**Product:** 1.5 kW AC servo motor with holding brake and absolute encoder, for machine-tool feed axes.

**Why**
- Machine builders want one motor that drives the axis, holds it with the power off and never needs homing.
- We plan 20,000 a year. A version without the brake will follow and should share as much as possible.

**Performance**
- 4.8 N m at 3,000 r/min; 42 N m peak; 4,000 r/min top speed.
- Amplifier: 200 V three-phase, 12.5 A continuous, 60 A peak.
- Shaft end carries 980 N across and 490 N along.
- Brake holds at least 8.3 N m unpowered; supply 24 V ±10%, 1 A.
- Position: at least 200,000 counts a turn. Turns are counted with the machine off. Supply 5 V, with a 3.6 V battery in the cabinet.

**Fits the machine**
- Flange 130 mm square; pilot 110 h7, 3 mm high; four 9 mm holes on a 145 mm circle.
- Plain shaft 24 h6, 50 mm usable, ending 55 mm from the mounting face.
- Separate sockets: power MIL-DTL-5015 shell 18; brake and encoder CM10.
- At most 220 mm behind the mounting face, and 125 mm from the axis to the top of the sockets.
- At most 11.5 kg, so one fitter can lift it.

**Environment**
- Air to 40 °C, coolant spray, oil at the flange.
- IP67 with plugs mated, shaft opening excepted.
- Insulation class F.

**Cost and making**
- Works cost at most €230; new housing tools at most €150,000.
- We are a motor works with our own winding and machining.
- Coils must be machine-wound: we have no labour for hand insertion.
- Other power ratings will follow on the same flange, so a new length should not need a full set of housing tools.

**Design reasoning**

**What the shaft end asks of the bearings**

The hardest mechanical load is 980 N at the shaft tip. I put the bearing centres 14 and 106.5 mm behind the mounting face. The rear bearing then takes 980 × 69 / 92.5 = 731 N and the front one 1,711 N. A 6206 goes in front and a 6204 behind.

The front bearing is fixed, so the 490 N thrust ends close to the flange and heat does not move the shaft end much. Its inner ring sits between a collar and a circlip, its outer ring between a lip and a screwed cap. The rear bearing floats against a wave washer: 77 N/mm × 1.6 mm gives about 125 N of preload. An O-ring in its seat keeps the outer ring from creeping.

The shaft is C45. The relief for grinding its end is cut 1 mm deep into the shoulder's face, as a groove in the 24 mm diameter would take 2 mm of the 50 usable. The weakest section is at the bottom of this relief. Bending there is 32 × 980 × 51 / (π × 24³) = 37 MPa. With 42 N m of torque the combined stress is about 46 MPa, far below yield. Bending reverses each turn, but even tripled by the relief's 0.4 mm corners it is 111 MPa, and C45 endures about 200.

**Torque inside a 130 mm square**

The flange fixes the diameter, so torque has to come from length and copper. The stator has twelve teeth, is 118 mm outside and 81 mm inside, and stacks 132 sheets of 0.5 mm to 66 mm. The rotor has eight poles of neodymium magnets and runs with a 0.7 mm air gap.

Each tooth carries 26 turns. I estimate 0.87 N m per ampere: 5.5 A at rated torque and, with saturation, 53 A at 42 N m. With 22 turns the peak would need 53 × 26/22 = 63 A, more than the amplifier has. With 30 turns the back-EMF at 4,000 r/min would rise from 212 to 245 V. Even 212 V needs a little field weakening on a 200 V supply.

The magnets form two rows offset by 7.5°. Twelve teeth and eight poles cog every 15°, so half a period cancels most of it. A moulded cage between the rows sets their pitch and offset. A glass-yarn band holds the magnets, each of which pulls outward with about 0.0235 kg × 0.037 m × 419² = 153 N at top speed, or some 20 MPa in the band, which bears hundreds.

**Winding without hands**

In a closed ring, a winding needle needs a free lane between coils. My coils leave about 0.4 mm between their liners at the inner end of the slot, so a needle would cost copper. Twelve loose teeth would wind well, but mean twelve parts to align and join.

I take a hinged core. The die lances each sheet's yoke at eleven slots, leaving 0.5 mm webs as hinges, and cuts it through at the twelfth. The welded stack opens out straight, is wound by machine, then closes and is welded at the seam. One moulded end cap serves both ends of every tooth, so a single tool makes all 24. The slot liners are aramid-faced polyester film. A ring-shaped board joins the coils.

**A frame that can change length**

A frame cast in one with a bracket saves a joint, but every power rating would need its own large tool. The tooling limit and the coming ratings decide for an extruded 6063-T6 profile, sawn to 80 mm, bored and tapped. The cooling grooves above and below are 4 mm wide and leave ribs of 1.8 mm, which the extrusion die can fill.

Iron housings would damp better. But the aluminium frame and brackets weigh roughly 1.7 kg, and iron at 2.7 times the density would take the motor past 13 kg.

The front bracket, rear bracket and brake housing have thick bosses and turned sealing faces. Pressure die casting tends to leave pores there, which turning opens, so these three are gravity die-cast in A356. The thinner bearing cap, power box, encoder base and cover are pressure die-cast in A380. Castings carry draft, and stock where they are machined.

**Keeping the stator tight when hot**

The frame is heated to 180 °C and shrunk on the core with 0.2 mm of interference. Aluminium outgrows steel by 0.00136 mm per kelvin at this diameter, so 80 K costs 0.11 mm. The loosest sizes start at 0.135 mm and keep about 0.026 mm at 100 °C. I estimate that this still holds 135 N m, against the 42 N m peak.

Shrinking also opens the frame's registers, by an estimated 0.05 mm in front and 0.09 mm behind. The bracket spigots are turned larger by those amounts to keep the rotor centred.

**Where the brake goes**

Ahead of the rear bearing, the brake would lengthen the bearing span, and the brakeless version would need its own rear bracket. Behind the bearing it is a module in its own housing, and the stator, frame and both brackets can be shared.

Six springs of 86 N press an armature on a friction disc, and the disc on a fixed plate. Two faces at 37 mm hold 2 × 0.35 × 516 × 0.037 = 13.4 N m. At a friction of 0.25 they hold 9.5 N m, and 0.15 mm of wear takes 0.15 / 3.15 = 5% off the springs' force, which leaves 9.1 N m. Springs a tenth weaker would leave 8.2 N m, just short of the 8.3, and a vertical axis could sink. Their drawing has yet to keep the force within 5%, which leaves 8.6 N m. Power lifts the armature by 0.15 mm, a gap set by ground spacers of 7.95 mm. The 20 W coil draws 0.83 A. To balance the springs, the yoke needs about 0.74 T at its inner pole.

The disc floats on a toothed hub keyed to the shaft. Spline and armature leave about 0.5° of play, which is acceptable for holding but not for positioning.

**An encoder that ignores the shaft's growth**

A code disc on the motor shaft would save two bearings. But the housing outgrows the shaft by about 130 × 11.5e-6 × 80 = 0.12 mm between front bearing and encoder, and the disc runs only 0.4 mm from its grating.

So the disc gets its own spindle in two 688 bearings, and can be centred and calibrated on the bench. A cross-slide coupling with sprung tongues drives it without backlash and has 0.3 mm of axial room at each end. The optical disc gives 262,144 counts. A magnet in the spindle's end lets a battery-fed chip count turns; it sits on the encoder board, 1.6 mm from the magnet.

**Sockets, leads and water**

The power socket stands on a separate box over the rear bracket. The brake socket sits on the brake housing and the encoder socket on the encoder cover, so each wiring loom belongs to its module. O-rings seal the round joints and flat gaskets the sockets. The two power-box gaskets lie in 0.8 mm recesses, so that socket, box and earthed bracket meet metal on metal. A lip seal in the bearing cap is to keep oil out at the shaft. The frame may reach 100 °C, about the limit of nitrile rubber, and the rubbing lip runs hotter still, so a fluoro-rubber seal has to be specified.

The leads lie in loops long enough to lift a socket for soldering. The encoder harness ends in a plug on its board.

**Building and opening it**

The frame is shrunk on the finished stator. The rotor, already carrying front bracket, bearing and cap, enters from the front. The rear bracket follows and is held by two M5 screws. Then come key, hub and circlip, and the brake in its housing, clamped by four M6 × 70 bolts. Slider, encoder, cover and power box close the motor. The encoder offset is stored with the rotor aligned by direct current.

For service, the encoder and then the brake come off from the rear, while the rear bracket stays on its own screws.

**Check against the brief**

The changes that this text calls for, such as a hotter-rated encoder plug, are not yet in the model that follows, and they hold up the release.

- Rated torque and speed: 5.5 A by calculation, against 12.5 A; temperature rise to be tested. I estimate a 100 °C frame and 125 °C winding at 11 A in 40 °C air, below the 155 °C of class F; the PBT end caps and the FR4 board have yet to be proved for that class. Such a frame burns the hand: the label carries the hot-surface sign, and the manual must require the machine builder to guard the motor against touch.
- Peak 42 N m: 53 A against 60 A; to be tested.
- 4,000 r/min: to be tested; it depends on field weakening.
- Shaft loads: met for strength. Bearing life is a weak spot: both loads, with the preload, amount to about 2.0 kN on the 6206, which is rated 19.5 kN, and (19.5 / 2.0)³ × 10⁶ / (3,000 × 60) is only about 5,000 h. The brief sets no life, so this stays open: the buyer has yet to name the hours, and more would take a larger front bearing, such as a 6306, with a wider seat and cap.
- Brake: met by calculation, with 13.4 N m against 8.3 at the normal friction of 0.35. At 0.25 it holds 9.5 N m when new, and 9.1 N m after 0.15 mm of wear; with weak springs this stays open until their force is toleranced. The coil has 516 N to lift and, hot and at 21.6 V, pulls with an estimated 700 N when the lining is new. It draws 0.83 A, and 0.92 A at 26.4 V, against 1 A. With the lining worn, both the holding torque and lifting at 21.6 V, hot, are to be tested. There is no wear adjustment and no hand release.
- Encoder: 262,144 counts against 200,000, on 5 V, met; turn counting on battery to be tested. The board may reach 100 °C, so its chips are specified for 125 °C. The plug misses this need, as it is rated for only 85 °C. One for at least 105 °C has to be chosen, and the room for its header and the pads on the board worked out.
- Flange, pilot and sockets: met, with 130 mm square, 110 h7 × 3 mm, four 9 mm holes on 145 mm, shell 18 and CM10.
- Shaft end: met in diameter (24 h6), overall length (55 mm) and usable length, as the relief lies in the shoulder's face and leaves the full 50 mm. The shoulder stands only 2 mm clear of the bearing cap and must stay there, or a hub pushed against it would rub.
- Length 198.5 mm and height 112.5 mm: met, against 220 and 125.
- Mass: 10.3 kg calculated against 11.5, met.
- IP67: to be tested.
- Machine winding: the hinged core allows it; whether the 0.5 mm webs survive opening and closing is to be tested.
- Shared brakeless version and new lengths: met by the separate brake module and the sawn frame. Without the brake, the encoder still needs a carrier: the empty brake housing, or a shorter one with a shorter shaft.
- Cost and tooling: not costed. Before release, quotes for 20,000 a year must be set against €230 a motor and €150,000 of housing tools. The extruded frame, gravity dies and single end-cap tool serve them.
- Frame stress: at the tightest fit the mean hoop stress is 0.275/118 × 70,000 = 163 MPa, close to the profile's yield of about 170 MPa, and past it at the thin sides. These must be thickened and the sheets' size band narrowed, and the first frames must be measured after shrinking.

design.py (build123d, millimetres) builds the pieces and their assembly, and ends with product, the parts list, where each made piece names the folder of its shop programs. Its other words: bodies: what moves as one, the first standing still; joins: how the copies of a body hold; joints: a tree, each at 0 in the pose drawn; after: joints that move first; flexible: thin and springy; stops: copies that meet at the end of a range; springs: their two ends; cables: drawn only; order: each copy with the way it comes from, and how far; show: about six seconds of the product at work; stands: false if it is held, hung or bolted down; mounted: what a wall, door or bench holds; part_of: the larger machine; in_place: wound, tied or threaded where it sits; carries: the load of its use; yearly: how many are made in a year; spec: the ratings, loads, sizes and flows of such a product; drives: what moves each axis; tools: tool points with their payload; tolerances: datums, sizes and fits that matter, by piece. Part 1 of 2:

FILE: design.py
"""1.5 kW AC servo motor with holding brake and absolute encoder.

Pieces on the axis are built along their own z, which points to the rear; their y is up and their x is toward the label side.
A station is a distance behind the mounting face.
"""
import math
from functools import cache

from build123d import *


# Mounting face: 130 servo flange, 110 h7 pilot, four M8 on a circle of 145
flange, flange_trim, flange_t = 130, 165, 12
pilot_d, pilot_h = 110, 3
mount_pcd, mount_hole = 145, 9
spot_face_d, spot_face_depth = 15.5, 0.5  # seats for M8 washers, ISO 7092 or DIN 127
axis_height = flange / 2

# Lengths of the housings, and their stations
front_l, frame_l, rear_l, housing_l, boss_h = 18, 80, 26.5, 30.5, 6
base_t, cover_l = 7, 30.5
frame_at = front_l
rear_at = frame_at + frame_l
housing_at = rear_at + rear_l
base_at = housing_at + housing_l + boss_h
cover_at = base_at + base_t

# Section of the body: a cross with scooped corners
body_w, top_w, side_h, scoop_r, edge_chamfer, edge_r = 125, 84, 86, 12, 1.2, 1.5
groove_pitch, groove_first, groove_depths = 5.8, 9.8, (2, 3.5, 5, 6)
groove_w = 4  # leaves ribs of 1.8, which the extrusion die can fill
side_groove_w, side_groove_y, side_groove_depths = 8, 26, (2.5, 4.5)
lobe_x, lobe_y = 57.5, 34.5
tie_spots = [(lobe_x, lobe_y), (-lobe_y, lobe_x), (-lobe_x, -lobe_y), (lobe_y, -lobe_x)]
hold_spots = [(lobe_x, -lobe_y), (-lobe_x, lobe_y)]
dowel_spot, encoder_dowel_spot = (-lobe_y, -lobe_x), (-30, -30)
dowel_d, dowel_l, dowel_out, dowel_drill, dowel_mouth = 4, 8, 2.5, 3.8, 0.4  # a dowel only clocks: it enters after the spigot
dowel_tight, dowel_loose, dowel_in, dowel_depth = dowel_d - 0.02, dowel_d + 0.2, dowel_l - dowel_out, dowel_out + 1
dowel_drill_depth = dowel_in + 1.5
label_w, label_h, label_t, label_at, label_drop = 28, 26, 0.2, 58, 7

# Castings and their joints. The three thick end housings are gravity die castings and take more stock than the small pressure die castings
thick_stock, pad_stock, cover_pad_stock = 1.2, 1.5, 0.8
stock, draft, short_draft, core_draft = 0.5, 1, 1.5, 3
thick_blend, blend = 1.5, 0.8  # inside corners
spigot_l, spigot_play, lead_in = 4, 0.07, 0.5
# The frame's registers open when it is shrunk on. The brackets' spigots are turned larger by as much, to a transition fit that centres the rotor
front_opening, rear_opening, frame_spigot_band = 0.05, 0.09, [0, 0.025]
register_position, spigot_position = 0.025, 0.02
cord, gland_w, gland_depth = 1.5, 2.1, 1.15  # O-rings
gasket_sheet, gasket_t = 1, 0.8  # as cut and as squeezed
pitch_of = {2.5: 0.45, 3: 0.5, 4: 0.7, 5: 0.8, 6: 1}
clearance_of = {2.5: 2.9, 3: 3.4, 4: 4.5, 5: 5.5, 6: 6.6}

# Depths of the blind threads, by the screw that goes in
tie_thread_l, cap_thread_l, plate_thread_l, yoke_thread_l = 14, 8.5, 10.5, 9
box_thread_l, power_thread_l, base_thread_l, small_thread_l, board_thread_l = 6, 7, 6.3, 6.2, 6

# With 26 turns a tooth and the magnets at 100 C, this magnetic circuit gives 4.8 N m at 5.5 A, 9 N m at 10.4 A and 42 N m at 53 A.
# Its back-EMF is 159 V at 3,000 r/min and 212 V at 4,000, where the amplifier weakens the field a little.
# A coil has 0.067 ohm cold. At 11 A the hot winding loses 137 W and the brake 20 W; on a 250 mm plate in air of 40 C
# the frame reaches 100 C and the winding 125 C, against the 155 C of class F.
stall_amps, supply_volts = 11, 200

# Stator: a hinged core of twelve teeth, which is opened out for winding, then closed and welded at its seam
teeth, stator_d, stator_bore = 12, 118, 81
shrink_fit = 0.2
sheet_band = [-0.03, 0.075]  # on the sheets' outside, which grows as the blanking die wears
sheet_t, sheets, stack_at = 0.5, 132, 27
stack_l = sheets * sheet_t
tooth_w, slot_floor, tooth_neck, slot_mouth, tip_t, weld_notch = 11.5, 52, 42, 4.5, 1.2, 2
hinge_web, hinge_hole, seam_tongue, seam_angle = 0.5, 1.2, 0.8, 255
peg_d, peg_l, peg_x, peg_y = 2, 2.5, 2.5, 54.3
shoulder_d, shoulder_relief = 116.6, (2, 0.4)
liner_t, creepage, saddle_r, cheek_t, cheek_h = 0.25, 2.5, 1, 1.2, 9.5
saddle_h = creepage + saddle_r
wire_d, coil_build, tail_x, tail_y = 1.25, 4.9, 5, 48.5  # 1.35 over the enamel, in nested layers of 7, 6, 7 and 6 turns
board_t, ring_board_d, ring_board_bore, tail_hole = 1.6, 109, 60, 1.55
lead_r, lead_hole, first_coils = 34.5, 2.5, (3, 4, 5)
ring_board_at = stack_at + stack_l + cheek_h

# Rotor: eight poles in two offset rows
poles, row_offset, core_d, core_bore, core_fit = 8, 7.5, 70, 35, 0.04
magnet_t, magnet_edge, magnet_arc, band_t = 4.5, 1.8, 42, 0.3
stub_d, balance_t, balance_bore = 50, 2, 50.2
cage_d, cage_t, finger_w, finger_l = 78, 1.5, 1.7, 8
rotor_d, magnet_l = core_d + 2 * magnet_t, (stack_l - cage_t) / 2

# Bearings (bore, outside, width), lip seal and circlips (groove, thickness, lug)
front_bearing, front_bearing_at = (30, 62, 16), 6  # 6206
rear_bearing, rear_bearing_at = (20, 47, 14), 99.5  # 6204
spindle_bearing = (8, 16, 5)  # 688
seat_fit, spindle_play = 0.01, 0.02
waves, wave_t, wave_gap, wave_free = 4, 0.45, 2, 3.6  # 77 N/mm: the rear bearing is preloaded with 125 N
seal_d, seal_w = 45, 7
front_clip, hub_clip = (28.6, 1.5, 5), (16.2, 1, 3.8)  # DIN 471 for 30 and 17

# Front bracket and bearing cap
notch_w, notch_depth = 12, 8.5
cap_d, cap_seat, cap_pcd, cap_screw_depth, cap_notch_w = 89, 4, 78, 4.3, 8
cap_gap, cap_pilot_l = 0.15, 3  # the gap under its flange lets the cap squeeze the bearing
lip_t, lip_bore, nest_d = 2, 55, 70
pocket_r, pocket_w, pocket_depth = (27, 41), (7, 13), 4

# Rear bracket and power box
rear_web_t, rear_nest_d, rear_hole, rear_room_d = 4, 56, 24, 113
rear_web = rear_bearing_at + rear_bearing[2] + wave_gap - rear_at
earth_spot, earth_boss_h = (20, -37), 2.5
power_at, power_x, pad_h = 103, -13.5, 5
box_w, box_h, box_bow, foot_w, foot_h, ledge_h = 36, 25, 1.5, 58, 11, 15
foot_screw_y, foot_screw_x = 25.5, (0.5, -18.7)
box_room_d, box_floor, apron_gap = 28, 7, 1
# Both gaskets lie in recesses, so that receptacle, box and earthed bracket are screwed together metal on metal
box_recess_w, box_recess_l, box_recess_r, power_recess_d, gasket_play = 34, 23, 6.5, 34, 0.3
window_w, window_l, window_r, window_depth, window_x = 20, 12, 4.5, 20, -5
box_core_spots = [(-15, 14), (-15, -14), (14, 13), (14, -13)]
foot_back, foot_front = power_at - housing_at, power_at - rear_at
foot_spots = [(x, y) for x in foot_screw_x for y in (foot_screw_y, -foot_screw_y)]

# Receptacles: MIL-DTL-5015 shell 18 for power, CM10 for brake and encoder
power_flange, power_flange_t, power_holes, power_d, power_h = 35, 3.2, 27, 28.5, 22.5
power_insert_d, power_pin_pitch, power_cup = 21.5, 6.6, 9
small_flange, small_flange_t, small_holes, small_d, small_h = 24, 2, 18, 14, 9.2
small_insert_d, small_cup, small_hole = 10, 8, 12
brake_pin_spots = [(2.4, 0), (-2.4, 0)]
encoder_pin_spots = [(0, 3.3), (2.3, 2.2), (0, 1.1), (-2.3, 0), (2.3, 0), (0, -1.1), (-2.3, -2.2), (0, -3.3), (-2.3, 2.2), (2.3, -2.2)]
brake_plug_at, brake_plug_x, brake_pad_w, brake_pad_y = 139, 29, 26, 73
encoder_plug_at = 186.5

# Brake housing
housing_bore, housing_floor, housing_hole, brake_way_depth = 116, 25, 28, 31
register_d, register_depth = 68, 5
relief_l, relief_w, bead_r = 11, 11, 5.7

# Brake: six springs of 86 N on two faces of radius 37 hold 13.4 N m at the lining's friction of 0.35, and the rated 8.3 N m down to 0.25, even with 0.15 of wear.
# Hot and at 21.6 V, the coil lifts them with about 700 N. Spline and armature leave 0.5 degrees of play
yoke_d, yoke_bore, yoke_l, yoke_seat = 100, 38, 16, 27
coil_groove, coil_depth, yoke_screw_pcd = (58, 80), 11.5, 48
brake_pcd, brake_gap, brake_lead_angle, brake_lead_z, brake_lead_hole = 90, 0.15, 60, 7, 4
armature_t, disc_t, plate_t, plate_d, plate_bore = 3.8, 4, 2.8, 104, 44
spacer_d, spacer_bore, spacer_play, notch_relief = 8, 4.3, 0.1, 0.3
spring_d, spring_wire, spring_free, spring_coils, spring_hole, spring_depth = 6, 1.2, 16.3, 7, 6.5, 13
disc_d, lining_bore, disc_web_t, lining_stock = 81, 66, 3, 0.2  # the spacers keep the loose disc within 1 of the axis
lining_place = 0.02  # plus or minus on each face of the disc, whose thickness sets the air gap
hub_teeth, hub_root, hub_tip, hub_l, hub_bore, hub_play = 22, 31, 35, 12, 17, 0.05
hub_nose_d, hub_nose_l, tooth_lead = 26, 3.5, 0.5
key_w, key_l, key_sunk = 5, 10, 3  # DIN 6885
yoke_at = housing_at + yoke_seat - yoke_l
armature_at = yoke_at - brake_gap - armature_t
disc_at = armature_at - disc_t
plate_at = disc_at - plate_t
hub_at = yoke_at - hub_l
spacer_l, spring_fitted = yoke_at - disc_at, spring_depth + brake_gap

# Shaft: 24 h6 x 50 end
shaft_d, shaft_out, shaft_usable = 24, 55, 50
collar_d, neck_d, tail_d, shaft_end = 38, 26, 12, 143.5
centre_d, relief_groove = 4, (2, 0.3)
face_relief = (1, 1)  # width and depth in the shoulder's face, which leaves the whole 24 h6 length usable

# Cross-slide coupling: each leaf is bent by 0.08 over a length of 5.2, a strain of 0.4%, and presses with 14 N
slot_w, slot_depth, slot_lead = 4, 3.5, 0.4
slider_d, slider_t, slider_web, slider_gap = 12, 11, 2, 0.3
tongue_w, tongue_l, tongue_stock, leaf_t, slit_w, ledge_w = 4.08, 10, 0.15, 0.75, 1.2, 1.1

# Encoder
octagon, octagon_flat, cover_d, cover_flange_t, cover_edge_r = 83, 55, 80, 7, 4
octagon_pcd, cover_screw_angle, base_screw_angle, cover_notch_w = 90, 36, 54, 7.5
cover_bore, cover_wall, cover_pad_y = 73, 3, 31.5
base_web_t, base_nest_d, base_nest_out, base_lip_t, base_pilot_l, base_spigot_l = 3.5, 22, 3.5, 1.5, 4.5, 3
sleeve_l, post_pcd, post_d, post_h = 3, 53, 6.5, 18.5
spindle_flange_d, spindle_pilot_d, code_disc_d, code_disc_t, track_r = 20, 10, 44, 1, 18
disc_float = 0.1  # room to centre the code disc by its tracks
turn_magnet, turn_sensor_size, lamp_d, lamp_h, lamp_sunk = (6, 2), (4, 4, 0.9), 8, 9, 1
encoder_board_d, sensor_size, grating_t, header_size, header_y = 61, (5, 7, 2), 1.1, (13.25, 4.05, 4.25), 0
lamp_pads, lamp_hole, post_hole = [(-26, 1.8), (-26, -1.8)], 0.8, 3  # the board's holes leave room to align it
spindle_at = shaft_end + slider_t + 2 * slider_gap
spindle_bearings_at = [base_at - base_nest_out + base_lip_t + k * (spindle_bearing[2] + sleeve_l) for k in (0, 1)]
spindle_shoulder = spindle_bearings_at[1] + spindle_bearing[2] - spindle_at
spindle_seat, spindle_l = spindle_shoulder + 3, spindle_shoulder + 5
encoder_board_at = base_at + post_h


def polar(r, angle):
    return r * math.cos(math.radians(angle)), r * math.sin(math.radians(angle))


def circle_spots(pcd, count, start=0):
    return [polar(pcd / 2, start + 360 * k / count) for k in range(count)]


def square_spots(pitch, x=0, y=0):
    return [(x + i * pitch / 2, y + j * pitch / 2) for i in (1, -1) for j in (1, -1)]


def turned_by(spot, angle):
    return polar(math.hypot(*spot), math.degrees(math.atan2(spot[1], spot[0])) + angle)


def lean(depth, angle=core_draft):
    return depth * math.tan(math.radians(angle))


tooth_turns = [360 * k / teeth - 90 for k in range(teeth)]
coil_starts = [turned_by((tail_x, tail_y), turn) for turn in tooth_turns]
coil_ends = [turned_by((-tail_x, tail_y), turn) for turn in tooth_turns]
lead_spots = [tuple(v * lead_r / math.hypot(tail_x, tail_y) for v in coil_starts[k]) for k in first_coils]
mount_spots, cap_spots = circle_spots(mount_pcd, 4, 45), circle_spots(cap_pcd, 4, 45)
spacer_spots, spring_spots = circle_spots(brake_pcd, 3), circle_spots(brake_pcd, 6, 30)
yoke_screw_spots = circle_spots(yoke_screw_pcd, 4, 45)
cover_screw_spots, base_screw_spots = circle_spots(octagon_pcd, 4, 90 - cover_screw_angle), circle_spots(octagon_pcd, 4, 90 - base_screw_angle)
post_spots = circle_spots(post_pcd, 3)
UP, DOWN = (Align.CENTER, Align.CENTER, Align.MIN), (Align.CENTER, Align.CENTER, Align.MAX)


# Sketches and features that several pieces use

def rounding(before, corner, after, r):
    """Start, middle and end of the arc of radius r that rounds a corner."""
    back, on = (before - corner).normalized(), (after - corner).normalized()
    half_angle = math.radians(back.get_angle(on)) / 2
    reach = r / math.tan(half_angle)
    return corner + back * reach, corner + (back + on).normalized() * (r / math.sin(half_angle) - r), corner + on * reach


def rounded_corners(points):
    """Each corner of a polygon as an arc's three points, or as one point if it has no third number to round it."""
    plain = [Vector(*p[:2]) for p in points]
    return [rounding(plain[k - 1], plain[k], plain[(k + 1) % len(plain)], p[2]) if len(p) > 2 else (plain[k],) for k, p in enumerate(points)]


def outline(points, plane=Plane.XY):
    corners = rounded_corners(points)
    with BuildSketch() as sketch:
        with BuildLine():
            for last, corner in zip(corners[-1:] + corners, corners):
                if (corner[0] - last[-1]).length > 1e-6:
                    Line(last[-1], corner[0])
                if len(corner) > 1:
                    ThreePointArc(*corner)
        make_face()
    face = sketch.face()
    return plane * (face if face.normal_at().Z > 0 else -face)


def half(points):
    """Half a section, as (radius, z), to revolve about z."""
    return outline(points, Plane.XZ)


def four_ways(quarter):
    """A whole outline from its upper right quarter."""
    upper = quarter + [(-p[0], *p[1:]) for p in reversed(quarter)]
    return upper + [(-p[0], -p[1], *p[2:]) for p in upper]


body_corner = [(body_w / 2, side_h / 2 - edge_chamfer), (body_w / 2 - edge_chamfer, side_h / 2), (top_w / 2, side_h / 2, scoop_r),
               (top_w / 2, flange / 2 - edge_chamfer), (top_w / 2 - edge_chamfer, flange / 2)]
body_points = four_ways(body_corner)
octagon_points = four_ways([(octagon / 2, octagon_flat / 2), (octagon_flat / 2, octagon / 2)])


def rectangle_points(x0, y0, x1, y1, r):
    return [(x0, y0, r), (x1, y0, r), (x1, y1, r), (x0, y1, r)]


def bore(d, depth, mouth=0):
    """Cuts a flat-bottomed hole down from each current location, with a chamfer at its mouth."""
    Cylinder(d / 2, depth, align=DOWN, mode=Mode.SUBTRACT)
    if mouth:
        Cone(d / 2, d / 2 + mouth, mouth, align=DOWN, mode=Mode.SUBTRACT)


def tap_drill(d):
    return round(d - pitch_of[d], 2)


def drilled_depth(d, depth):
    return depth + 3 * pitch_of[d]


def tapped(d, depth):
    """Cuts a blind tapped hole down from each current location."""
    bore(d, depth)
    bore(tap_drill(d), drilled_depth(d, depth))


def dowel_seat():
    """Cuts the reamed hole that a dowel is pressed into, down from each current location."""
    bore(dowel_tight, dowel_in, dowel_mouth)
    bore(dowel_drill, dowel_drill_depth)


def drive_slot(length):
    """The section of a coupling's slot, with its lead-in, swept along x; its mouth lies at z = 0."""
    w = slot_w / 2
    side = [(w + slot_lead, 0), (w, -slot_lead), (w, -slot_depth)]
    with BuildPart(mode=Mode.PRIVATE) as slot:
        extrude(outline([*side, *[(-y, z) for y, z in reversed(side)]], Plane.YZ), amount=length / 2, both=True)
    return slot.part


def cored(d, depth):
    """The hole that a tapered core pin leaves below each current location."""
    Cone(d / 2 - lean(depth, 9.6 / math.sqrt(depth)), d / 2, depth, align=DOWN, mode=Mode.SUBTRACT)


def on_front(z, spots):
    """Places on a face that looks to the front."""
    return [Location((x, y, z), (180, 0, 0)) for x, y in spots]


def on_rear(z, spots):
    return [Location((x, y, z)) for x, y in spots]


def on_pad(y, spots):
    """Places (x, z) on a face that looks up."""
    return [Location((x, y, z), (-90, 0, 0)) for x, z in spots]


def gland(d, z, way, depth=gland_depth):
    """From a face at z into a bore of d: the step for the O-ring, and the lead-in of the bore."""
    return [(d / 2 + gland_w, z), (d / 2 + gland_w, z + way * depth), (d / 2 + 0.3, z + way * depth), (d / 2, z + way * (depth + 0.3))]


def spigot(d, z, way, length=spigot_l, play=spigot_play):
    """From the tip of a spigot of d to its root on the face at z."""
    r = (d - play) / 2
    return [(r - lead_in, z + way * length), (r, z + way * (length - lead_in)), (r, z)]


def roots(casting, z, way):
    """The edges where walls rise, that way along z, from the flat faces at z."""
    floor = {edge for face in casting.faces().filter_by(Axis.Z) if abs(face.center().Z - z) < 1e-3 for edge in face.edges()}
    return [edge for face in casting.faces() if way * (face.center().Z - z) > 0.01 for edge in face.edges() if edge in floor]


def cut_inside(path):
    """Turns away all that lies between the path and the axis."""
    revolve(half([(0, path[0][1]), *path, (0, path[-1][1])]), Axis.Z, mode=Mode.SUBTRACT)


def cut_outside(path):
    """Turns away all that lies outside the path."""
    revolve(half([(flange, path[0][1]), *path, (flange, path[-1][1])]), Axis.Z, mode=Mode.SUBTRACT)


# Front bracket

bearing_end = front_bearing_at + front_bearing[2]
pilot_path = [(pilot_d / 2 - lead_in, -pilot_h), (pilot_d / 2, lead_in - pilot_h), (pilot_d / 2, 0)]
front_bore_path = [(cap_d / 2 + lead_in, -pilot_h), (cap_d / 2, lead_in - pilot_h), (cap_d / 2, cap_seat), *gland(front_bearing[1], cap_seat, 1, gland_depth - cap_gap),
                   (front_bearing[1] / 2, bearing_end), (lip_bore / 2 - stock, bearing_end)]
front_spigot_path = spigot(stator_d + front_opening, front_l, 1, play=0)


def notch_points(turn):
    return [(*turned_by(p[:2], turn), *p[2:]) for p in rectangle_points(lobe_x - notch_w / 2, lobe_y - notch_w / 2, flange, lobe_y + notch_w / 2, notch_w / 2 - 0.5)]


@cache
def cast_front_bracket():
    nest_end, spigot_end, wall_r, seat_r = bearing_end + lip_t, front_l + spigot_l, stator_d / 2 - 3, front_bearing[1] / 2 - 1
    with BuildPart() as casting:
        with BuildSketch(Plane.XY.offset(flange_t)):
            Rectangle(flange, flange)
            Circle(flange_trim / 2, mode=Mode.INTERSECT)
        extrude(amount=-flange_t - thick_stock, taper=short_draft)
        extrude(outline(body_points, Plane.XY.offset(flange_t)), amount=front_l + thick_stock - flange_t, taper=short_draft)
        revolve(half([(0, -pilot_h), (pilot_d / 2 + thick_stock, -pilot_h), (pilot_d / 2 + thick_stock + lean(pilot_h), 0), (stator_d / 2 + thick_stock + lean(spigot_l), front_l),
                      (stator_d / 2 + thick_stock, spigot_end), (nest_d / 2, spigot_end), (nest_d / 2 - lean(lip_t), nest_end), (0, nest_end)]), Axis.Z)
        fillet(roots(casting, flange_t, 1), thick_blend)
        fillet(roots(casting, -thick_stock, -1) + roots(casting, front_l + thick_stock, 1), 1)
        # Room for the end windings, with ribs and the bosses of the cap's screws
        revolve(half([(nest_d / 2, spigot_end), (nest_d / 2 + lean(12), 10, 2), (wall_r - lean(12), 10, 2), (wall_r, spigot_end)]), Axis.Z, mode=Mode.SUBTRACT)
        for turn in range(45, 360, 90):
            extrude(Rot(0, 0, turn) * outline(rectangle_points(nest_d / 2 - 8, -5.2, cap_pcd / 2 + 5.2, 5.2, 5), Plane.XY.offset(9)), amount=7.5, taper=core_draft)
        for turn in range(0, 360, 45):
            extrude(Rot(0, 0, turn) * outline(rectangle_points(nest_d / 2 - 1, -2.2, wall_r + 1, 2.2, 0.8), Plane.XY.offset(9)), amount=6, taper=core_draft)
        cut_inside([(cap_d / 2 - 1, -pilot_h), (cap_d / 2 - 1 - lean(6), cap_seat - thick_stock, 1.5), (seat_r, cap_seat - thick_stock),
                    (seat_r - lean(18, 2), bearing_end - thick_stock, 1.5), (lip_bore / 2 + lean(3), bearing_end - thick_stock), (lip_bore / 2, nest_end)])
        for turn in range(0, 360, 90):
            extrude(outline(notch_points(turn), Plane.XY.offset(notch_depth)), amount=-notch_depth - thick_stock, taper=-core_draft, mode=Mode.SUBTRACT)
    return casting.part


def make_front_bracket():
    with BuildPart() as bracket:
        add(cast_front_bracket())
        cut_outside(pilot_path)
        cut_outside(front_spigot_path)
        cut_inside(front_bore_path)
        with Locations(*on_front(0, mount_spots)):
            bore(mount_hole, flange_t)
        with Locations(*on_rear(front_l, mount_spots)):
            bore(spot_face_d, front_l - flange_t + spot_face_depth)
        with Locations(*on_rear(front_l, tie_spots)):
            bore(clearance_of[6], front_l)
        with Locations(*on_front(cap_seat, cap_spots)):
            tapped(4, cap_thread_l)
        with Locations(*on_rear(front_l, [dowel_spot])):
            bore(dowel_loose, dowel_depth, dowel_mouth)
    return bracket.part


# Bearing cap: holds the lip seal and clamps the front bearing

cap_t = pilot_h + cap_seat - cap_gap
cap_l = pilot_h + front_bearing_at
cap_spigot_path = spigot(front_bearing[1], cap_t, 1, cap_l - cap_t)
cap_rim_path = spigot(cap_d, cap_t - cap_pilot_l - 0.2, 1, cap_pilot_l + 0.2)
cap_bore_path = [(seal_d / 2 + 0.3, 0), (seal_d / 2, 1), (seal_d / 2, seal_w), (seal_d / 2 - 2.5, seal_w)]


@cache
def cast_bearing_cap():
    with BuildPart() as casting:
        revolve(half([(seal_d / 2 - 0.4, 0), (cap_d / 2 - 0.2 - lean(4, 2), 0, 0.5), (cap_d / 2 - 0.2, cap_t - cap_pilot_l), (cap_d / 2 + stock - lean(cap_pilot_l), cap_t - cap_pilot_l + 0.5),
                      (cap_d / 2 + stock, cap_t + stock), (front_bearing[1] / 2 + stock + lean(2), cap_t + stock),
                      (front_bearing[1] / 2 + stock, cap_l + stock), (27.5, cap_l + stock), (27, seal_w + 1.5), (seal_d / 2 - 2.2, seal_w + 1.5),
                      (seal_d / 2 - 2, seal_w - stock), (seal_d / 2 - 0.4 - lean(seal_w, 4), seal_w - stock)]), Axis.Z)
        pocket = [(pocket_r[0], -pocket_w[0] / 2, 2), (pocket_r[1], -pocket_w[1] / 2, 2), (pocket_r[1], pocket_w[1] / 2, 2), (pocket_r[0], pocket_w[0] / 2, 2)]
        for turn in [90 * k + side for k in range(4) for side in (-15, 15)]:
            extrude(Rot(0, 0, turn) * outline(pocket), amount=pocket_depth, taper=2 * core_draft, mode=Mode.SUBTRACT)
        fillet(roots(casting, pocket_depth, -1), blend)
        # The screws' heads lie in notches that are open to the rim
        notch = rectangle_points((cap_pcd - cap_notch_w) / 2, -cap_notch_w / 2, cap_d / 2 + cap_notch_w, cap_notch_w / 2, cap_notch_w / 2 - 0.2)
        for turn in range(45, 360, 90):
            extrude(Rot(0, 0, turn) * outline(notch, Plane.XY.offset(cap_screw_depth)), amount=-cap_screw_depth, taper=-2 * core_draft, mode=Mode.SUBTRACT)
    return casting.part


def make_bearing_cap():
    with BuildPart() as cap:
        add(cast_bearing_cap())
        cut_outside(cap_spigot_path)
        cut_outside(cap_rim_path)
        split(bisect_by=Plane.XY.offset(cap_l), keep=Keep.BOTTOM)
        cut_inside(cap_bore_path)
        with Locations(*on_rear(cap_t, cap_spots)):
            bore(clearance_of[4], cap_t)
    return cap.part


# Frame: a length of extruded profile

def frame_points():
    """The body's section with its grooves: eight on top and below, two in each side."""
    x, (shallow, deep) = body_w / 2, side_groove_depths
    low, high = side_groove_y - side_groove_w / 2, side_groove_y + side_groove_w / 2
    quarter = [(x, low, 0.4), (x - shallow, low, 0.8), (x - deep, high, 0.8), (x, high, 0.4), *body_corner]
    for k, depth in reversed(list(enumerate(groove_depths))):
        right, left, y = groove_first + k * groove_pitch + groove_w / 2, groove_first + k * groove_pitch - groove_w / 2, flange / 2
        quarter += [(right, y, 0.4), (right, y - depth, 1.5), (left, y - depth, 1.5), (left, y, 0.4)]
    return four_ways(quarter)


# The stator stops against a shoulder
shoulder_z = stack_at - frame_at
frame_front_path = [*gland(stator_d, 0, 1), (stator_d / 2, spigot_l + 0.5), (shoulder_d / 2, spigot_l + 1.5), (shoulder_d / 2, shoulder_z)]
frame_rear_path = [*gland(stator_d, frame_l, -1), (stator_d / 2, shoulder_z)]
frame_groove = (stator_d + 2 * shoulder_relief[1], shoulder_z, shoulder_z + shoulder_relief[0])


def make_frame():
    with BuildPart() as frame:
        extrude(outline(frame_points()), amount=frame_l)
        for path in (frame_front_path, frame_rear_path, [(frame_groove[0] / 2, z) for z in frame_groove[1:]]):
            cut_inside(path)
        with Locations(*on_front(0, tie_spots), *on_rear(frame_l, tie_spots)):
            tapped(6, tie_thread_l)
        with Locations(*on_rear(frame_l, hold_spots)):
            tapped(5, tie_thread_l)
        with Locations(*on_front(0, [dowel_spot]), *on_rear(frame_l, [dowel_spot])):
            dowel_seat()
    return frame.part


# Rear bracket

rear_nest_z = rear_bearing_at - rear_at - 1.5
rear_front_path = spigot(stator_d + rear_opening, 0, -1, play=0)
rear_back_path = spigot(housing_bore, rear_l, 1)
rear_bore_path = [(rear_bearing[1] / 2 + lead_in, rear_nest_z), (rear_bearing[1] / 2, rear_nest_z + 1), (rear_bearing[1] / 2, rear_web), (rear_hole / 2 - stock, rear_web)]
# An O-ring in the seat keeps the floating bearing's outer ring from creeping round
creep_ring_z = rear_bearing_at - rear_at + rear_bearing[2] / 2
creep_groove = (rear_bearing[1] + 2 * gland_depth, creep_ring_z - gland_w / 2, creep_ring_z + gland_w / 2)
pad_y = flange / 2 + pad_h
pad_screw_spots = [(power_x - y, foot_front - x) for x, y in foot_spots]
window_z = foot_front - window_x
box_recess_points = rectangle_points(power_x - box_recess_w / 2, -box_recess_r, power_x + box_recess_w / 2, box_recess_l, box_recess_r)


@cache
def cast_rear_bracket():
    web_end, spigot_end, room_r, seat_r = rear_web + rear_web_t, rear_l + spigot_l, rear_room_d / 2, rear_bearing[1] / 2 - 1
    front, length = Plane.XY.offset(-thick_stock), rear_l + 2 * thick_stock
    with BuildPart() as casting:
        extrude(outline(body_points, front), amount=length, taper=draft)
        extrude(outline(rectangle_points(-top_w / 2, pad_y - 10, power_x + foot_w / 2, pad_y + pad_stock, edge_r), front), amount=length, taper=draft)
        revolve(half([(0, -spigot_l), (stator_d / 2 + thick_stock, -spigot_l), (stator_d / 2 + thick_stock + lean(spigot_l), 0), (housing_bore / 2 + thick_stock + lean(spigot_l), rear_l),
                      (housing_bore / 2 + thick_stock, spigot_end), (0, spigot_end)]), Axis.Z)
        # Room for the connection board and the leads, with the bearing's nest, ribs and the earth boss
        cut_inside([(room_r, -spigot_l), (room_r - lean(rear_web + spigot_l, 2), rear_web, 2), (rear_nest_d / 2 + lean(17, 2), rear_web, 2), (rear_nest_d / 2, rear_nest_z),
                    (seat_r, rear_nest_z), (seat_r - lean(16, 2), rear_web - thick_stock, 1.5), (rear_hole / 2 + lean(5), rear_web - thick_stock), (rear_hole / 2, web_end)])
        for turn in (210, 240, 270):
            extrude(Rot(0, 0, turn) * outline(rectangle_points(rear_nest_d / 2 - 1, -2.5, room_r + 1, 2.5, 0.8), Plane.XY.offset(rear_web + 1)), amount=-8.5, taper=core_draft)
        with Locations(*on_front(rear_web + 1, [earth_spot])):
            Cone(5.4, 5, earth_boss_h + 1, align=UP)
        fillet(roots(casting, rear_web, -1), thick_blend)
        fillet(roots(casting, -thick_stock, -1) + roots(casting, rear_l + thick_stock, 1), 1)
        # Room for the brake's screw heads
        cut_inside([(housing_bore / 2 - 3 - lean(9), web_end, 2), (housing_bore / 2 - 3, spigot_end)])
    return casting.part


def make_rear_bracket():
    with BuildPart() as bracket:
        add(cast_rear_bracket())
        cut_outside(rear_front_path)
        cut_outside(rear_back_path)
        cut_inside(rear_bore_path)
        cut_inside([(creep_groove[0] / 2, z) for z in creep_groove[1:]])
        split(bisect_by=Plane.XZ.offset(-pad_y), keep=Keep.TOP)
        with Locations(*on_rear(rear_l, tie_spots)):
            bore(clearance_of[6], rear_l)
        with Locations(*on_rear(rear_l, hold_spots)):
            bore(clearance_of[5], rear_l)
        with Locations(*on_front(0, [dowel_spot])):
            bore(dowel_loose, dowel_depth, dowel_mouth)
        with Locations(*on_rear(rear_l, [dowel_spot])):
            dowel_seat()
        with Locations(*on_front(rear_web - earth_boss_h, [earth_spot])):
            bore(4, earth_boss_h + rear_web_t)
        with Locations(*on_pad(pad_y, pad_screw_spots)):
            tapped(3, box_thread_l)
        # Recess for the gasket, and the window for the leads
        extrude(outline(box_recess_points, Plane.XZ.offset(-pad_y)), amount=gasket_t, mode=Mode.SUBTRACT)
        with BuildSketch(on_pad(pad_y, [(power_x, window_z)])[0]):
            RectangleRounded(window_w, window_l, window_r)
        extrude(amount=-window_depth, mode=Mode.SUBTRACT)
    return bracket.part


# Power box: x to the front, z up from the top of the frame

foot_z, apron_x = pad_h, foot_front + 0.5


@cache
def cast_power_box():
    side, parting = box_w / 2 + 0.5, Plane.XY.offset(foot_z - stock)
    bowed_front = [(side, -side, 2.5), (side + 2 * box_bow, 0, 95), (side, side, 2.5)]
    with BuildPart() as casting:
        extrude(outline([*bowed_front, (-side, side, 2.5), (-side, -side, 2.5)], parting), amount=box_h - foot_z + 2 * stock, taper=short_draft)
        # The apron in front of the pad, which stays clear of the frame's extruded top
        extrude(outline([*bowed_front, (apron_x, side, 1), (apron_x, -side, 1)], parting), amount=apron_gap + stock - foot_z, taper=core_draft)
        extrude(outline(rectangle_points(foot_back, -foot_w / 2, foot_front, foot_w / 2, edge_r), parting), amount=foot_h - foot_z + stock, taper=2 * draft)
        extrude(outline(rectangle_points(foot_back, 0.5 - side, 0, side - 0.5, edge_r), parting), amount=ledge_h - foot_z + stock, taper=2 * draft)
        for level in (foot_h, ledge_h):
            fillet(roots(casting, level, 1), blend)
        # Ejector marks between the screws
        with Locations(*on_rear(foot_h, [(sum(foot_screw_x) / 2, y) for y in (foot_screw_y - 1, 1 - foot_screw_y)])):
            Cone(2.3, 2.5, 0.3, align=DOWN, mode=Mode.SUBTRACT)
        # Room for the receptacle and the window below it
        cut_inside([(box_room_d / 2 + lean(box_h + stock - box_floor, 2.3), box_h + stock), (box_room_d / 2, box_floor, 1)])
        extrude(outline(rectangle_points(window_x - window_l / 2, -window_w / 2 + 1, window_x + window_l / 2 + 1, window_w / 2 - 1, 5), parting),
                amount=box_floor - foot_z + stock, taper=2 * core_draft, mode=Mode.SUBTRACT)
        # The thick corners are cored from below
        with Locations(*on_front(foot_z - stock, box_core_spots[:2])):
            cored(5, 8.5)
        with Locations(*on_front(apron_gap, box_core_spots[2:])):
            cored(6, 13.5)
    return casting.part


def make_power_box():
    with BuildPart() as box:
        add(cast_power_box())
        split(bisect_by=Plane.XY.offset(box_h), keep=Keep.BOTTOM)
        extrude(outline(rectangle_points(-flange, -flange, apron_x, flange, 1), Plane.XY.offset(foot_z)), amount=-foot_z, mode=Mode.SUBTRACT)
        with Locations(*on_rear(foot_h, foot_spots)):
            bore(clearance_of[3], foot_h)
        with Locations((0, 0, box_h)):
            bore(power_recess_d, gasket_t)
        with Locations(*on_rear(box_h, square_spots(power_holes))):
            tapped(3, power_thread_l)
    return box.part


# Brake housing

housing_end = housing_l + boss_h
housing_bore_path = [*gland(housing_bore, 0, 1), (housing_bore / 2, spigot_l + 0.5), (housing_bore / 2 - 2, spigot_l + 2.5)]
yoke_seat_path = [(yoke_d / 2 + 0.03 + lead_in, housing_floor), (yoke_d / 2 + 0.03, housing_floor + lead_in), (yoke_d / 2 + 0.03, yoke_seat)]
register_path = [*gland(register_d, housing_end, -1), (register_d / 2, housing_end - register_depth)]
brake_plug_z = brake_plug_at - housing_at


def relief_points(spot):
    """The corner that is cut away for the head of a screw in the rear bracket."""
    way = math.copysign(1, spot[0])
    return [(way * x, -way * y, r) for x, y, r in rectangle_points(lobe_x - relief_w / 2, lobe_y - relief_w / 2, body_w / 2 + relief_w / 2, side_h / 2 + relief_w / 2, relief_w / 2)]


@cache
def cast_brake_housing():
    room_r, front, length, register_floor = housing_bore / 2 - 1, Plane.XY.offset(-thick_stock), housing_l + thick_stock, housing_end - register_depth + thick_stock
    with BuildPart() as casting:
        extrude(outline(body_points, front), amount=length, taper=draft)
        extrude(outline(octagon_points, Plane.XY.offset(housing_l)), amount=boss_h + thick_stock, taper=short_draft)
        fillet(roots(casting, housing_l, 1), thick_blend)
        extrude(outline(rectangle_points(brake_plug_x - brake_pad_w / 2, flange / 2 - 10, top_w / 2, brake_pad_y + pad_stock, edge_r), front),
                amount=brake_plug_z + brake_pad_w / 2 + 0.5 + thick_stock, taper=draft)
        # Beads along the two bolts that lie close under the sides
        with Locations(*on_rear(-thick_stock, tie_spots[::2])):
            Cone(bead_r, bead_r - lean(length, draft), length, align=UP)
        # Room for the brake, and the register for the encoder
        cut_inside([(room_r, -thick_stock), (room_r - lean(housing_floor, 2), housing_floor, 2), (yoke_d / 2 - 1, housing_floor), (yoke_d / 2 - 2, yoke_seat - thick_stock),
                    (housing_hole / 2 + lean(7), yoke_seat - thick_stock), (housing_hole / 2, register_floor)])
        cut_inside([(register_d / 2 - 1 - lean(register_depth), register_floor, 1.5), (register_d / 2 - 1, housing_end + thick_stock)])
    return casting.part


def make_brake_housing():
    with BuildPart() as housing:
        add(cast_brake_housing())
        split(bisect_by=Plane.XY)
        split(bisect_by=Plane.XY.offset(housing_end), keep=Keep.BOTTOM)
        split(bisect_by=Plane.XZ.offset(-brake_pad_y), keep=Keep.TOP)
        for path in (housing_bore_path, yoke_seat_path, register_path):
            cut_inside(path)
        with Locations(*on_rear(housing_l, tie_spots)):
            bore(clearance_of[6], housing_l)
        with Locations(*on_front(yoke_seat, yoke_screw_spots)):
            bore(clearance_of[4], housing_end - yoke_seat)
        with Locations(*on_front(0, [dowel_spot])):
            bore(dowel_loose, dowel_depth, dowel_mouth)
        for spot in hold_spots:
            extrude(outline(relief_points(spot)), amount=relief_l, mode=Mode.SUBTRACT)
        with Locations(*on_rear(housing_end, base_screw_spots)):
            tapped(3, base_thread_l)
        with Locations(*on_rear(housing_end, [encoder_dowel_spot])):
            dowel_seat()
        with Locations(*on_pad(brake_pad_y, [(brake_plug_x, brake_plug_z)])):
            bore(small_hole, brake_way_depth)
        with Locations(*on_pad(brake_pad_y, square_spots(small_holes, brake_plug_x, brake_plug_z))):
            tapped(2.5, small_thread_l)
    return housing.part


# Encoder base

base_nest_end = spindle_bearings_at[1] + spindle_bearing[2] - base_at
base_front_path = spigot(register_d, 0, -1, base_pilot_l)
base_back_path = spigot(cover_bore, base_t, 1, base_spigot_l)
base_seat_r = spindle_bearing[1] / 2 + 0.01
base_bore_path = [(base_seat_r + 0.3, base_nest_end), (base_seat_r, base_nest_end - 0.3), (base_seat_r, base_lip_t - base_nest_out), (base_seat_r - 1.6, base_lip_t - base_nest_out)]


@cache
def cast_encoder_base():
    ring_end, nest_r = base_t + base_spigot_l, base_nest_d / 2
    with BuildPart() as casting:
        extrude(outline(octagon_points, Plane.XY.offset(-stock)), amount=base_t + 2 * stock, taper=short_draft)
        revolve(half([(0, -base_pilot_l), (register_d / 2 + stock, -base_pilot_l), (register_d / 2 + stock + lean(base_pilot_l), 0), (cover_bore / 2 + stock + lean(3), base_t),
                      (cover_bore / 2 + stock, ring_end), (0, ring_end)]), Axis.Z)
        # Hollow on both sides, with the bearings' nest and three posts for the board
        cut_inside([(register_d / 2 - 2.5, -base_pilot_l), (register_d / 2 - 2.5 - lean(base_pilot_l, 6), 0, 1)])
        cut_inside([(cover_bore / 2 - 2.5 - lean(6.5, 4), base_web_t, 1), (cover_bore / 2 - 2.5, ring_end)])
        revolve(half([(0, -base_nest_out), (nest_r, -base_nest_out), (nest_r + 0.5, 0), (nest_r + 0.5, base_web_t), (nest_r, base_nest_end), (0, base_nest_end)]), Axis.Z)
        with Locations(*on_rear(base_web_t, post_spots)):
            Cone(post_d / 2 + lean(post_h - base_web_t, 2.5), post_d / 2, post_h + stock - base_web_t, align=UP)
        fillet(roots(casting, base_web_t, 1) + roots(casting, 0, -1), blend)
        cut_inside([(spindle_bearing[1] / 2 - 0.25, base_nest_end), (spindle_bearing[1] / 2 - 0.25 - lean(12.5, 2.7), base_lip_t + stock - base_nest_out),
                    (spindle_bearing[1] / 2 - 1.25, base_lip_t + stock - base_nest_out), (spindle_bearing[1] / 2 - 1.5, -base_nest_out)])
    return casting.part


def make_encoder_base():
    with BuildPart() as base:
        add(cast_encoder_base())
        cut_outside(base_front_path)
        cut_outside(base_back_path)
        cut_inside(base_bore_path)
        split(bisect_by=Plane.XY.offset(post_h), keep=Keep.BOTTOM)
        with Locations(*on_rear(base_t, base_screw_spots)):
            bore(clearance_of[3], base_t)
        with Locations(*on_rear(base_t, cover_screw_spots)):
            bore(3, base_t)
        with Locations(*on_front(0, [encoder_dowel_spot])):
            bore(dowel_loose, dowel_depth, dowel_mouth)
        with Locations(*on_rear(post_h, post_spots)):
            tapped(2.5, board_thread_l)
        with Locations(*on_rear(base_web_t, [(-track_r, 0)])):
            bore(lamp_d, lamp_sunk)
    return base.part


# Encoder cover

cover_bore_path = [*gland(cover_bore, 0, 1), (cover_bore / 2, base_spigot_l + 0.5), (cover_bore / 2 - 1, base_spigot_l + 1.5)]
encoder_plug_z = encoder_plug_at - cover_at


def cover_notch(spot):
    """The notch in the cover's flange that clears a screw of the base."""
    corner = 45 + 90 * (math.degrees(math.atan2(spot[1], spot[0])) // 90)
    return Pos(*spot) * Rot(0, 0, corner) * outline(rectangle_points(-cover_notch_w / 2, -cover_notch_w / 2, 15, cover_notch_w / 2, cover_notch_w / 2 - 0.25), Plane.XY.offset(-stock))


@cache
def cast_encoder_cover():
    floor, room_r = cover_l - cover_wall, cover_bore / 2 - stock
    with BuildPart() as casting:
        extrude(outline(octagon_points, Plane.XY.offset(-stock)), amount=cover_flange_t + stock, taper=short_draft)
        revolve(half([(0, cover_flange_t), (cover_d / 2, cover_flange_t), (cover_d / 2 - lean(cover_l - cover_flange_t, draft), cover_l, cover_edge_r), (0, cover_l)]), Axis.Z)
        fillet(roots(casting, cover_flange_t, 1), blend)
        extrude(outline(rectangle_points(-small_flange / 2 - 0.5, cover_pad_y - 5, small_flange / 2 + 0.5, octagon / 2 + cover_pad_stock, 1), Plane.XY.offset(-stock)), amount=cover_l + stock, taper=draft)
        # The room, with two ribs under the receptacle's screws
        with BuildPart(mode=Mode.SUBTRACT):
            revolve(half([(0, -stock), (room_r, -stock), (room_r - lean(floor, 1.9), floor, 2), (0, floor)]), Axis.Z)
            for x in (small_holes / 2, -small_holes / 2):
                extrude(outline(rectangle_points(x - 3, cover_pad_y, x + 3, octagon, 1.1), Plane.XY.offset(floor)), amount=base_spigot_l + 2 - floor, taper=2, mode=Mode.SUBTRACT)
        for spot in base_screw_spots:
            extrude(cover_notch(spot), amount=cover_flange_t + stock, taper=-core_draft, mode=Mode.SUBTRACT)
    return casting.part


def make_encoder_cover():
    with BuildPart() as cover:
        add(cast_encoder_cover())
        split(bisect_by=Plane.XY)
        split(bisect_by=Plane.XZ.offset(-octagon / 2), keep=Keep.TOP)
        cut_inside(cover_bore_path)
        with Locations(*on_rear(cover_flange_t, cover_screw_spots)):
            bore(clearance_of[3], cover_flange_t)
        with Locations(*on_pad(octagon / 2, [(0, encoder_plug_z)])):
            bore(small_hole, 12)
        with Locations(*on_pad(octagon / 2, square_spots(small_holes, 0, encoder_plug_z))):
            tapped(2.5, small_thread_l)
    return cover.part


# Stator

def slot_points():
    """One slot, about the y axis, from inside the bore round its floor and back."""
    half_pitch = 180 / teeth
    mouth_y = math.sqrt((stator_bore / 2) ** 2 - (slot_mouth / 2) ** 2)
    flank = [(*turned_by((-tooth_w / 2, y), -half_pitch), 0.5) for y in (tooth_neck, slot_floor)]
    right = [(slot_mouth / 2, mouth_y - 1.5), (slot_mouth / 2, mouth_y + tip_t, 0.3), *flank]
    return [*right, (0, slot_floor / math.cos(math.radians(half_pitch)), 2), *[(-p[0], *p[1:]) for p in reversed(right)]]


sheet_d, lance_w = stator_d + shrink_fit, 0.02  # a lanced cut has no width and is drawn as a hair line
hinge_r, yoke_r = sheet_d / 2 - hinge_web - hinge_hole / 2, slot_floor / math.cos(math.pi / teeth)
hinge_angles = [seam_angle + 360 * k / teeth for k in range(1, teeth)]
hinge_spots = [polar(hinge_r, angle) for angle in hinge_angles]
weld_spots = [*circle_spots(stator_d, teeth), polar(stator_d / 2, seam_angle)]
peg_spots = [(peg_x, peg_y), (-peg_x, peg_y)]
peg_hole_spots = [turned_by(spot, turn) for turn in tooth_turns for spot in peg_spots]
# The yoke is lanced from each slot to a hole, which leaves a web as the hinge; at the seam it is cut right through, with a tongue that locates the ends
notch_r = (stator_d - weld_notch) / 2
tongue_r = (yoke_r + notch_r) / 2
seam = [(yoke_r - 0.5, 0), (tongue_r - seam_tongue, 0), (tongue_r, seam_tongue), (tongue_r + seam_tongue, 0), (notch_r + 0.05, 0)]
lances = [*[([(yoke_r - 0.5, 0), (hinge_r, 0)], angle) for angle in hinge_angles], (seam, seam_angle)]


def make_lamination():
    with BuildPart() as lamination:
        with BuildSketch():
            Circle(sheet_d / 2)
            Circle(stator_bore / 2, mode=Mode.SUBTRACT)
            with PolarLocations(0, teeth, 180 / teeth):
                add(outline(slot_points()), mode=Mode.SUBTRACT)
            for spots, d in ((weld_spots, weld_notch), (hinge_spots, hinge_hole), (peg_hole_spots, peg_d)):
                with Locations(*spots):
                    Circle(d / 2, mode=Mode.SUBTRACT)
            for line, angle in lances:
                add(outline([(x, y - lance_w / 2) for x, y in line] + [(x, y + lance_w / 2) for x, y in reversed(line)]), rotation=angle, mode=Mode.SUBTRACT)
        extrude(amount=sheet_t)
    return lamination.part


# The liner's outside, and the coil within it
film_play = 0.02
liner_x = (tooth_w / 2 + film_play, tooth_w / 2 + film_play + coil_build + 2 * liner_t)
liner_y = (tooth_neck + film_play, slot_floor - film_play)
coil_x, coil_y = liner_x[0] + liner_t, (liner_y[0] + liner_t, liner_y[1] - liner_t)
liner_l, liner_toe, flap_end = stack_l + 2 * creepage, coil_x + coil_build + creepage, coil_y[1] - 0.2


def make_slot_liner():
    """One film for each side of a coil: along the slot's floor, the tooth's flank and its tip, then folded back over the turns to part them from the next phase."""
    (left, right), (inner, outer), t = liner_x, liner_y, liner_t
    outside = [(liner_toe, outer), (left, outer, 2 * t), (left, inner, 2 * t), (right, inner, 2 * t), (right, flap_end)]
    inside = [(right - t, flap_end), (right - t, inner + t, t), (left + t, inner + t, t), (left + t, outer - t, t), (liner_toe, outer - t)]
    with BuildPart() as liner:
        extrude(outline(outside + inside), amount=liner_l / 2, both=True)
    return liner.part


foot_x, foot_y = peg_x + peg_d, peg_y + peg_d / 2 + 0.2


def make_tooth_insulator():
    """The end of a bobbin: a saddle between two cheeks, pegged into the core."""
    flank, inner_w, outer_w = tooth_w / 2, 10.3, 12
    shoulder = flank - lean(saddle_h, draft)
    with BuildPart() as insulator:
        extrude(outline([(-flank, 0), (flank, 0), (shoulder, saddle_h, saddle_r), (-shoulder, saddle_h, saddle_r)], Plane.XZ.offset(cheek_t / 2 - tooth_neck)),
                amount=tooth_neck - slot_floor - cheek_t)
        extrude(outline(rectangle_points(-inner_w, tooth_neck - cheek_t, inner_w, tooth_neck, 0.4)), amount=saddle_h + coil_build, taper=0.5)
        extrude(outline(rectangle_points(-outer_w, slot_floor, outer_w, slot_floor + cheek_t + 0.3, 0.4)), amount=cheek_h, taper=0.5)
        extrude(outline(rectangle_points(-foot_x, slot_floor + 0.3, foot_x, foot_y, 0.8)), amount=cheek_t, taper=draft)
        with Locations(*on_front(0, peg_spots)):
            Cone(peg_d / 2 - 0.03, peg_d / 2 - 0.15, peg_l, align=UP)
        # The saddle is cored from below
        with Locations(*[(x, (tooth_neck + slot_floor) / 2) for x in (flank / 2 - 0.3, 0.3 - flank / 2)]):
            add(saddle_pocket(), mode=Mode.SUBTRACT)
    return insulator.part


def saddle_pocket():
    w, length = tooth_w / 4 - 0.9, (slot_floor - tooth_neck) / 2 - 0.6
    with BuildPart(mode=Mode.PRIVATE) as pocket:
        extrude(outline(rectangle_points(-w, -length, w, length, 0.6)), amount=saddle_h - 1.4, taper=2 * draft)
    return pocket.part


def make_stator_coil():
    """The turns on one tooth, with both ends standing out to the rear; drawn as one solid"""
    inner_l = stack_l / 2 + saddle_h
    with BuildPart() as coil:
        with BuildSketch(Plane.XZ.offset(-coil_y[0])):
            RectangleRounded(2 * (coil_x + coil_build), 2 * (inner_l + coil_build), saddle_r + coil_build)
            RectangleRounded(2 * coil_x, 2 * inner_l, saddle_r, mode=Mode.SUBTRACT)
        extrude(amount=coil_y[0] - coil_y[1])
        chamfer([edge for face in coil.faces().filter_by(Axis.Y) for edge in face.edges()], 0.3)
        with Locations(*on_rear(inner_l + 2, [(tail_x, tail_y), (-tail_x, tail_y)])):
            Cylinder(wire_d / 2, cheek_h - saddle_h + board_t - 1, align=UP)
    return coil.part


def make_connection_board():
    with BuildPart() as board:
        with BuildSketch():
            Circle(ring_board_d / 2)
            Circle(ring_board_bore / 2, mode=Mode.SUBTRACT)
            with Locations(*coil_starts, *coil_ends):
                Circle(tail_hole / 2, mode=Mode.SUBTRACT)
            with Locations(*lead_spots):
                Circle(lead_hole / 2, mode=Mode.SUBTRACT)
        extrude(amount=board_t)
    return board.part


# Shaft and rotor

core_at = stack_at - balance_t
core_l = stack_l + 2 * balance_t
front_clip_at = front_bearing_at - front_clip[1]
key_z = hub_at + hub_l / 2
shaft_shoulder = shaft_usable - shaft_out
relief_r, relief_floor = shaft_d / 2 + face_relief[0], shaft_shoulder + face_relief[1]
shaft_front_path = [(shaft_d / 2 - 1, -shaft_out), (shaft_d / 2, 1 - shaft_out), (shaft_d / 2, relief_floor, 0.4), (relief_r, relief_floor, 0.4), (relief_r, shaft_shoulder), (front_bearing[0] / 2 - 0.6, shaft_shoulder),
                    ((front_bearing[0] - 0.03) / 2, shaft_shoulder + 1.5), ((front_bearing[0] - 0.03) / 2, front_clip_at), ((front_bearing[0] + seat_fit) / 2, front_bearing_at),
                    ((front_bearing[0] + seat_fit) / 2, bearing_end), (collar_d / 2, bearing_end), (collar_d / 2, core_at)]
shaft_rear_path = [(tail_d / 2 - lead_in, shaft_end), (tail_d / 2, shaft_end - lead_in), (tail_d / 2, yoke_at + 4), (hub_bore / 2 - lead_in, yoke_at + 4), ((hub_bore - 0.02) / 2, yoke_at + 3.5),
                   ((hub_bore - 0.02) / 2, hub_at), (rear_bearing[0] / 2 - 0.25, hub_at), (rear_bearing[0] / 2 - 0.25, rear_bearing_at + rear_bearing[2] + 1.5),
                   ((rear_bearing[0] + seat_fit) / 2, rear_bearing_at + rear_bearing[2] + 0.5), ((rear_bearing[0] + seat_fit) / 2, rear_bearing_at), (neck_d / 2, rear_bearing_at),
                   (neck_d / 2, core_at + core_l), (core_bore / 2 - lead_in, core_at + core_l), ((core_bore + core_fit) / 2, core_at + core_l - 1.5), ((core_bore + core_fit) / 2, core_at)]

# Grooves (root diameter, from, to): the two circlips, and a relief at the shoulders of the bearings and the rotor core
shaft_front_grooves = [(front_clip[0], front_clip_at - 0.1, front_bearing_at),
                       (front_bearing[0] - 2 * relief_groove[1], bearing_end - relief_groove[0], bearing_end)]
shaft_rear_grooves = [(hub_clip[0], yoke_at, yoke_at + hub_clip[1] + 0.1), (rear_bearing[0] - 2 * relief_groove[1], rear_bearing_at, rear_bearing_at + relief_groove[0]),
                      (core_bore - 2 * relief_groove[1], core_at, core_at + relief_groove[0])]


def make_shaft():
    with BuildPart() as shaft:
        revolve(half([(0, -shaft_out), *shaft_front_path, *reversed(shaft_rear_path), (0, shaft_end)]), Axis.Z)
        for d, z0, z1 in shaft_front_grooves + shaft_rear_grooves:
            cut_outside([(d / 2, z0), (d / 2, z1)])
        with Locations(*on_front(-shaft_out, [(0, 0)]), *on_rear(shaft_end, [(0, 0)])):
            Cone(0, centre_d / 2, centre_d / 2 / math.tan(math.radians(30)), align=DOWN, mode=Mode.SUBTRACT)
        # Keyway for the brake hub, and the slot that drives the encoder
        with BuildSketch(on_pad(hub_bore / 2, [(0, key_z)])[0]):
            SlotOverall(key_l, key_w, rotation=90)
        extrude(amount=-key_sunk, mode=Mode.SUBTRACT)
        with Locations((0, 0, shaft_end)):
            add(drive_slot(tail_d + 1), mode=Mode.SUBTRACT)
    return shaft.part


core_end_path = [(stub_d / 2 - 0.3, 0), (stub_d / 2, 0.3), (stub_d / 2, balance_t), (core_d / 2, balance_t)]


def make_rotor_core():
    with BuildPart() as core:
        front = [(core_bore / 2, lead_in), (core_bore / 2 + lead_in, 0), *core_end_path]
        revolve(half([*front, *[(r, core_l - z) for r, z in reversed(front)]]), Axis.Z)
    return core.part


def make_balance_ring():
    with BuildPart() as ring:
        Cylinder(rotor_d / 2, balance_t, align=UP)
        Hole(balance_bore / 2)
    return ring.part


def make_rotor_magnet():
    r, edge = core_d / 2 + 0.02, magnet_arc / 2
    with BuildPart() as magnet:
        with BuildSketch():
            with BuildLine():
                ThreePointArc(polar(r, -edge), (r, 0), polar(r, edge))
                Line(polar(r, edge), polar(r + magnet_edge, edge))
                ThreePointArc(polar(r + magnet_edge, edge), (rotor_d / 2, 0), polar(r + magnet_edge, -edge))
                Line(polar(r + magnet_edge, -edge), polar(r, -edge))
            make_face()
        extrude(amount=magnet_l)
    return magnet.part


def make_magnet_cage():
    """A ring between the two rows of magnets, whose fingers set their pitch and the offset of the rows."""
    r = core_d / 2 + 0.05
    with BuildPart() as cage:
        add(tube(cage_d, 2 * r, cage_t))
        for z, way, offset in ((0, -1, 0), (cage_t, 1, row_offset)):
            with BuildSketch(Plane.XY.offset(z)):
                with PolarLocations(r + 0.05 + finger_w / 2, poles, 180 / poles + offset):
                    Rectangle(finger_w, finger_w)
            extrude(amount=way * finger_l, taper=0.5)
        ends = cage.edges().group_by(Axis.Z)
        chamfer(ends[0] + ends[-1], 0.4)
    return cage.part


def tube(outside, inside, length):
    with BuildPart() as piece:
        Cylinder(outside / 2, length, align=UP)
        Hole(inside / 2)
    return piece.part


def make_magnet_band():
    return tube(rotor_d + 2 * band_t, rotor_d, core_l)


# Brake

pole_w = (yoke_d - coil_groove[1]) / 2
brake_lead_place = Plane((*polar(yoke_d / 2, brake_lead_angle), brake_lead_z), z_dir=(*polar(1, brake_lead_angle), 0)).location


def make_brake_yoke():
    with BuildPart() as yoke:
        revolve(half([(yoke_bore / 2, 0), (yoke_d / 2, 0), (yoke_d / 2, yoke_l - lead_in), (yoke_d / 2 - lead_in, yoke_l), (yoke_bore / 2, yoke_l)]), Axis.Z)
        with BuildSketch():
            Circle(coil_groove[1] / 2)
            Circle(coil_groove[0] / 2, mode=Mode.SUBTRACT)
        extrude(amount=coil_depth, mode=Mode.SUBTRACT)
        with Locations(*on_front(0, spring_spots)):
            bore(spring_hole, spring_depth)
        with Locations(*on_front(0, spacer_spots)):
            tapped(4, plate_thread_l)
        with Locations(*on_rear(yoke_l, yoke_screw_spots)):
            tapped(4, yoke_thread_l)
        with Locations(brake_lead_place):
            bore(brake_lead_hole, pole_w + 1)
    return yoke.part


def make_lead_bush():
    with BuildPart() as bush:
        revolve(half([(1.5, -pole_w), (brake_lead_hole / 2, -pole_w), (brake_lead_hole / 2, 0), (2.8, 0), (2.8, 1, 0.4), (1.5, 1, 0.4)]), Axis.Z)
    return bush.part


def make_brake_coil():
    return tube(coil_groove[1] - 0.2, coil_groove[0] + 0.2, coil_depth - 0.7)


def armature_notch_points(turn, broaching_stock=0):
    w = (spacer_d + spacer_play) / 2 - broaching_stock
    return [(*turned_by(p[:2], turn), p[2]) for p in rectangle_points(brake_pcd / 2 - w - notch_relief, -w, yoke_d / 2 + 6, w, w - 0.3)]


def make_armature():
    with BuildPart() as armature:
        with BuildSketch():
            Circle(yoke_d / 2)
            Circle(yoke_bore / 2, mode=Mode.SUBTRACT)
            for turn in (0, 120, 240):
                add(outline(armature_notch_points(turn)), mode=Mode.SUBTRACT)
        extrude(amount=armature_t)
    return armature.part


def make_brake_plate():
    with BuildPart() as plate:
        Cylinder(plate_d / 2, plate_t, align=UP)
        Hole(plate_bore / 2)
        with Locations(*spacer_spots):
            Hole(clearance_of[4] / 2)
    return plate.part


def make_brake_spacer():
    return tube(spacer_d, spacer_bore, spacer_l)


def make_brake_spring():
    return tube(spring_d, spring_d - 2 * spring_wire, spring_fitted)


def spline_points(root, tip, play):
    """Straight flanks of 20 degrees about the hub's pitch circle, moved out by the play."""
    pitch_r = (hub_root + hub_tip) / 4
    wide = lambda r: math.pi * pitch_r / hub_teeth / 2 + play - lean(r - pitch_r, 20)
    tooth = [(root / 2, -wide(root / 2)), (tip / 2, -wide(tip / 2)), (tip / 2, wide(tip / 2)), (root / 2, wide(root / 2))]
    return [turned_by(p, 90 + 360 * k / hub_teeth) for k in range(hub_teeth) for p in tooth]


hub_keyway_to = hub_bore / 2 + 2.3
hub_lead_path = [(hub_nose_d / 2, hub_l), (hub_tip / 2 + 0.5, hub_l - hub_nose_l)]


def hub_teeth_face():
    return outline([(*p, 0.4) for p in spline_points(hub_root, hub_tip, 0)])


def make_brake_hub():
    with BuildPart() as hub:
        with BuildSketch():
            add(hub_teeth_face())
            Circle(hub_bore / 2, mode=Mode.SUBTRACT)
            Rectangle(key_w, hub_keyway_to, align=(Align.CENTER, Align.MIN), mode=Mode.SUBTRACT)
        extrude(amount=hub_l)
        cut_outside(hub_lead_path)
    return hub.part
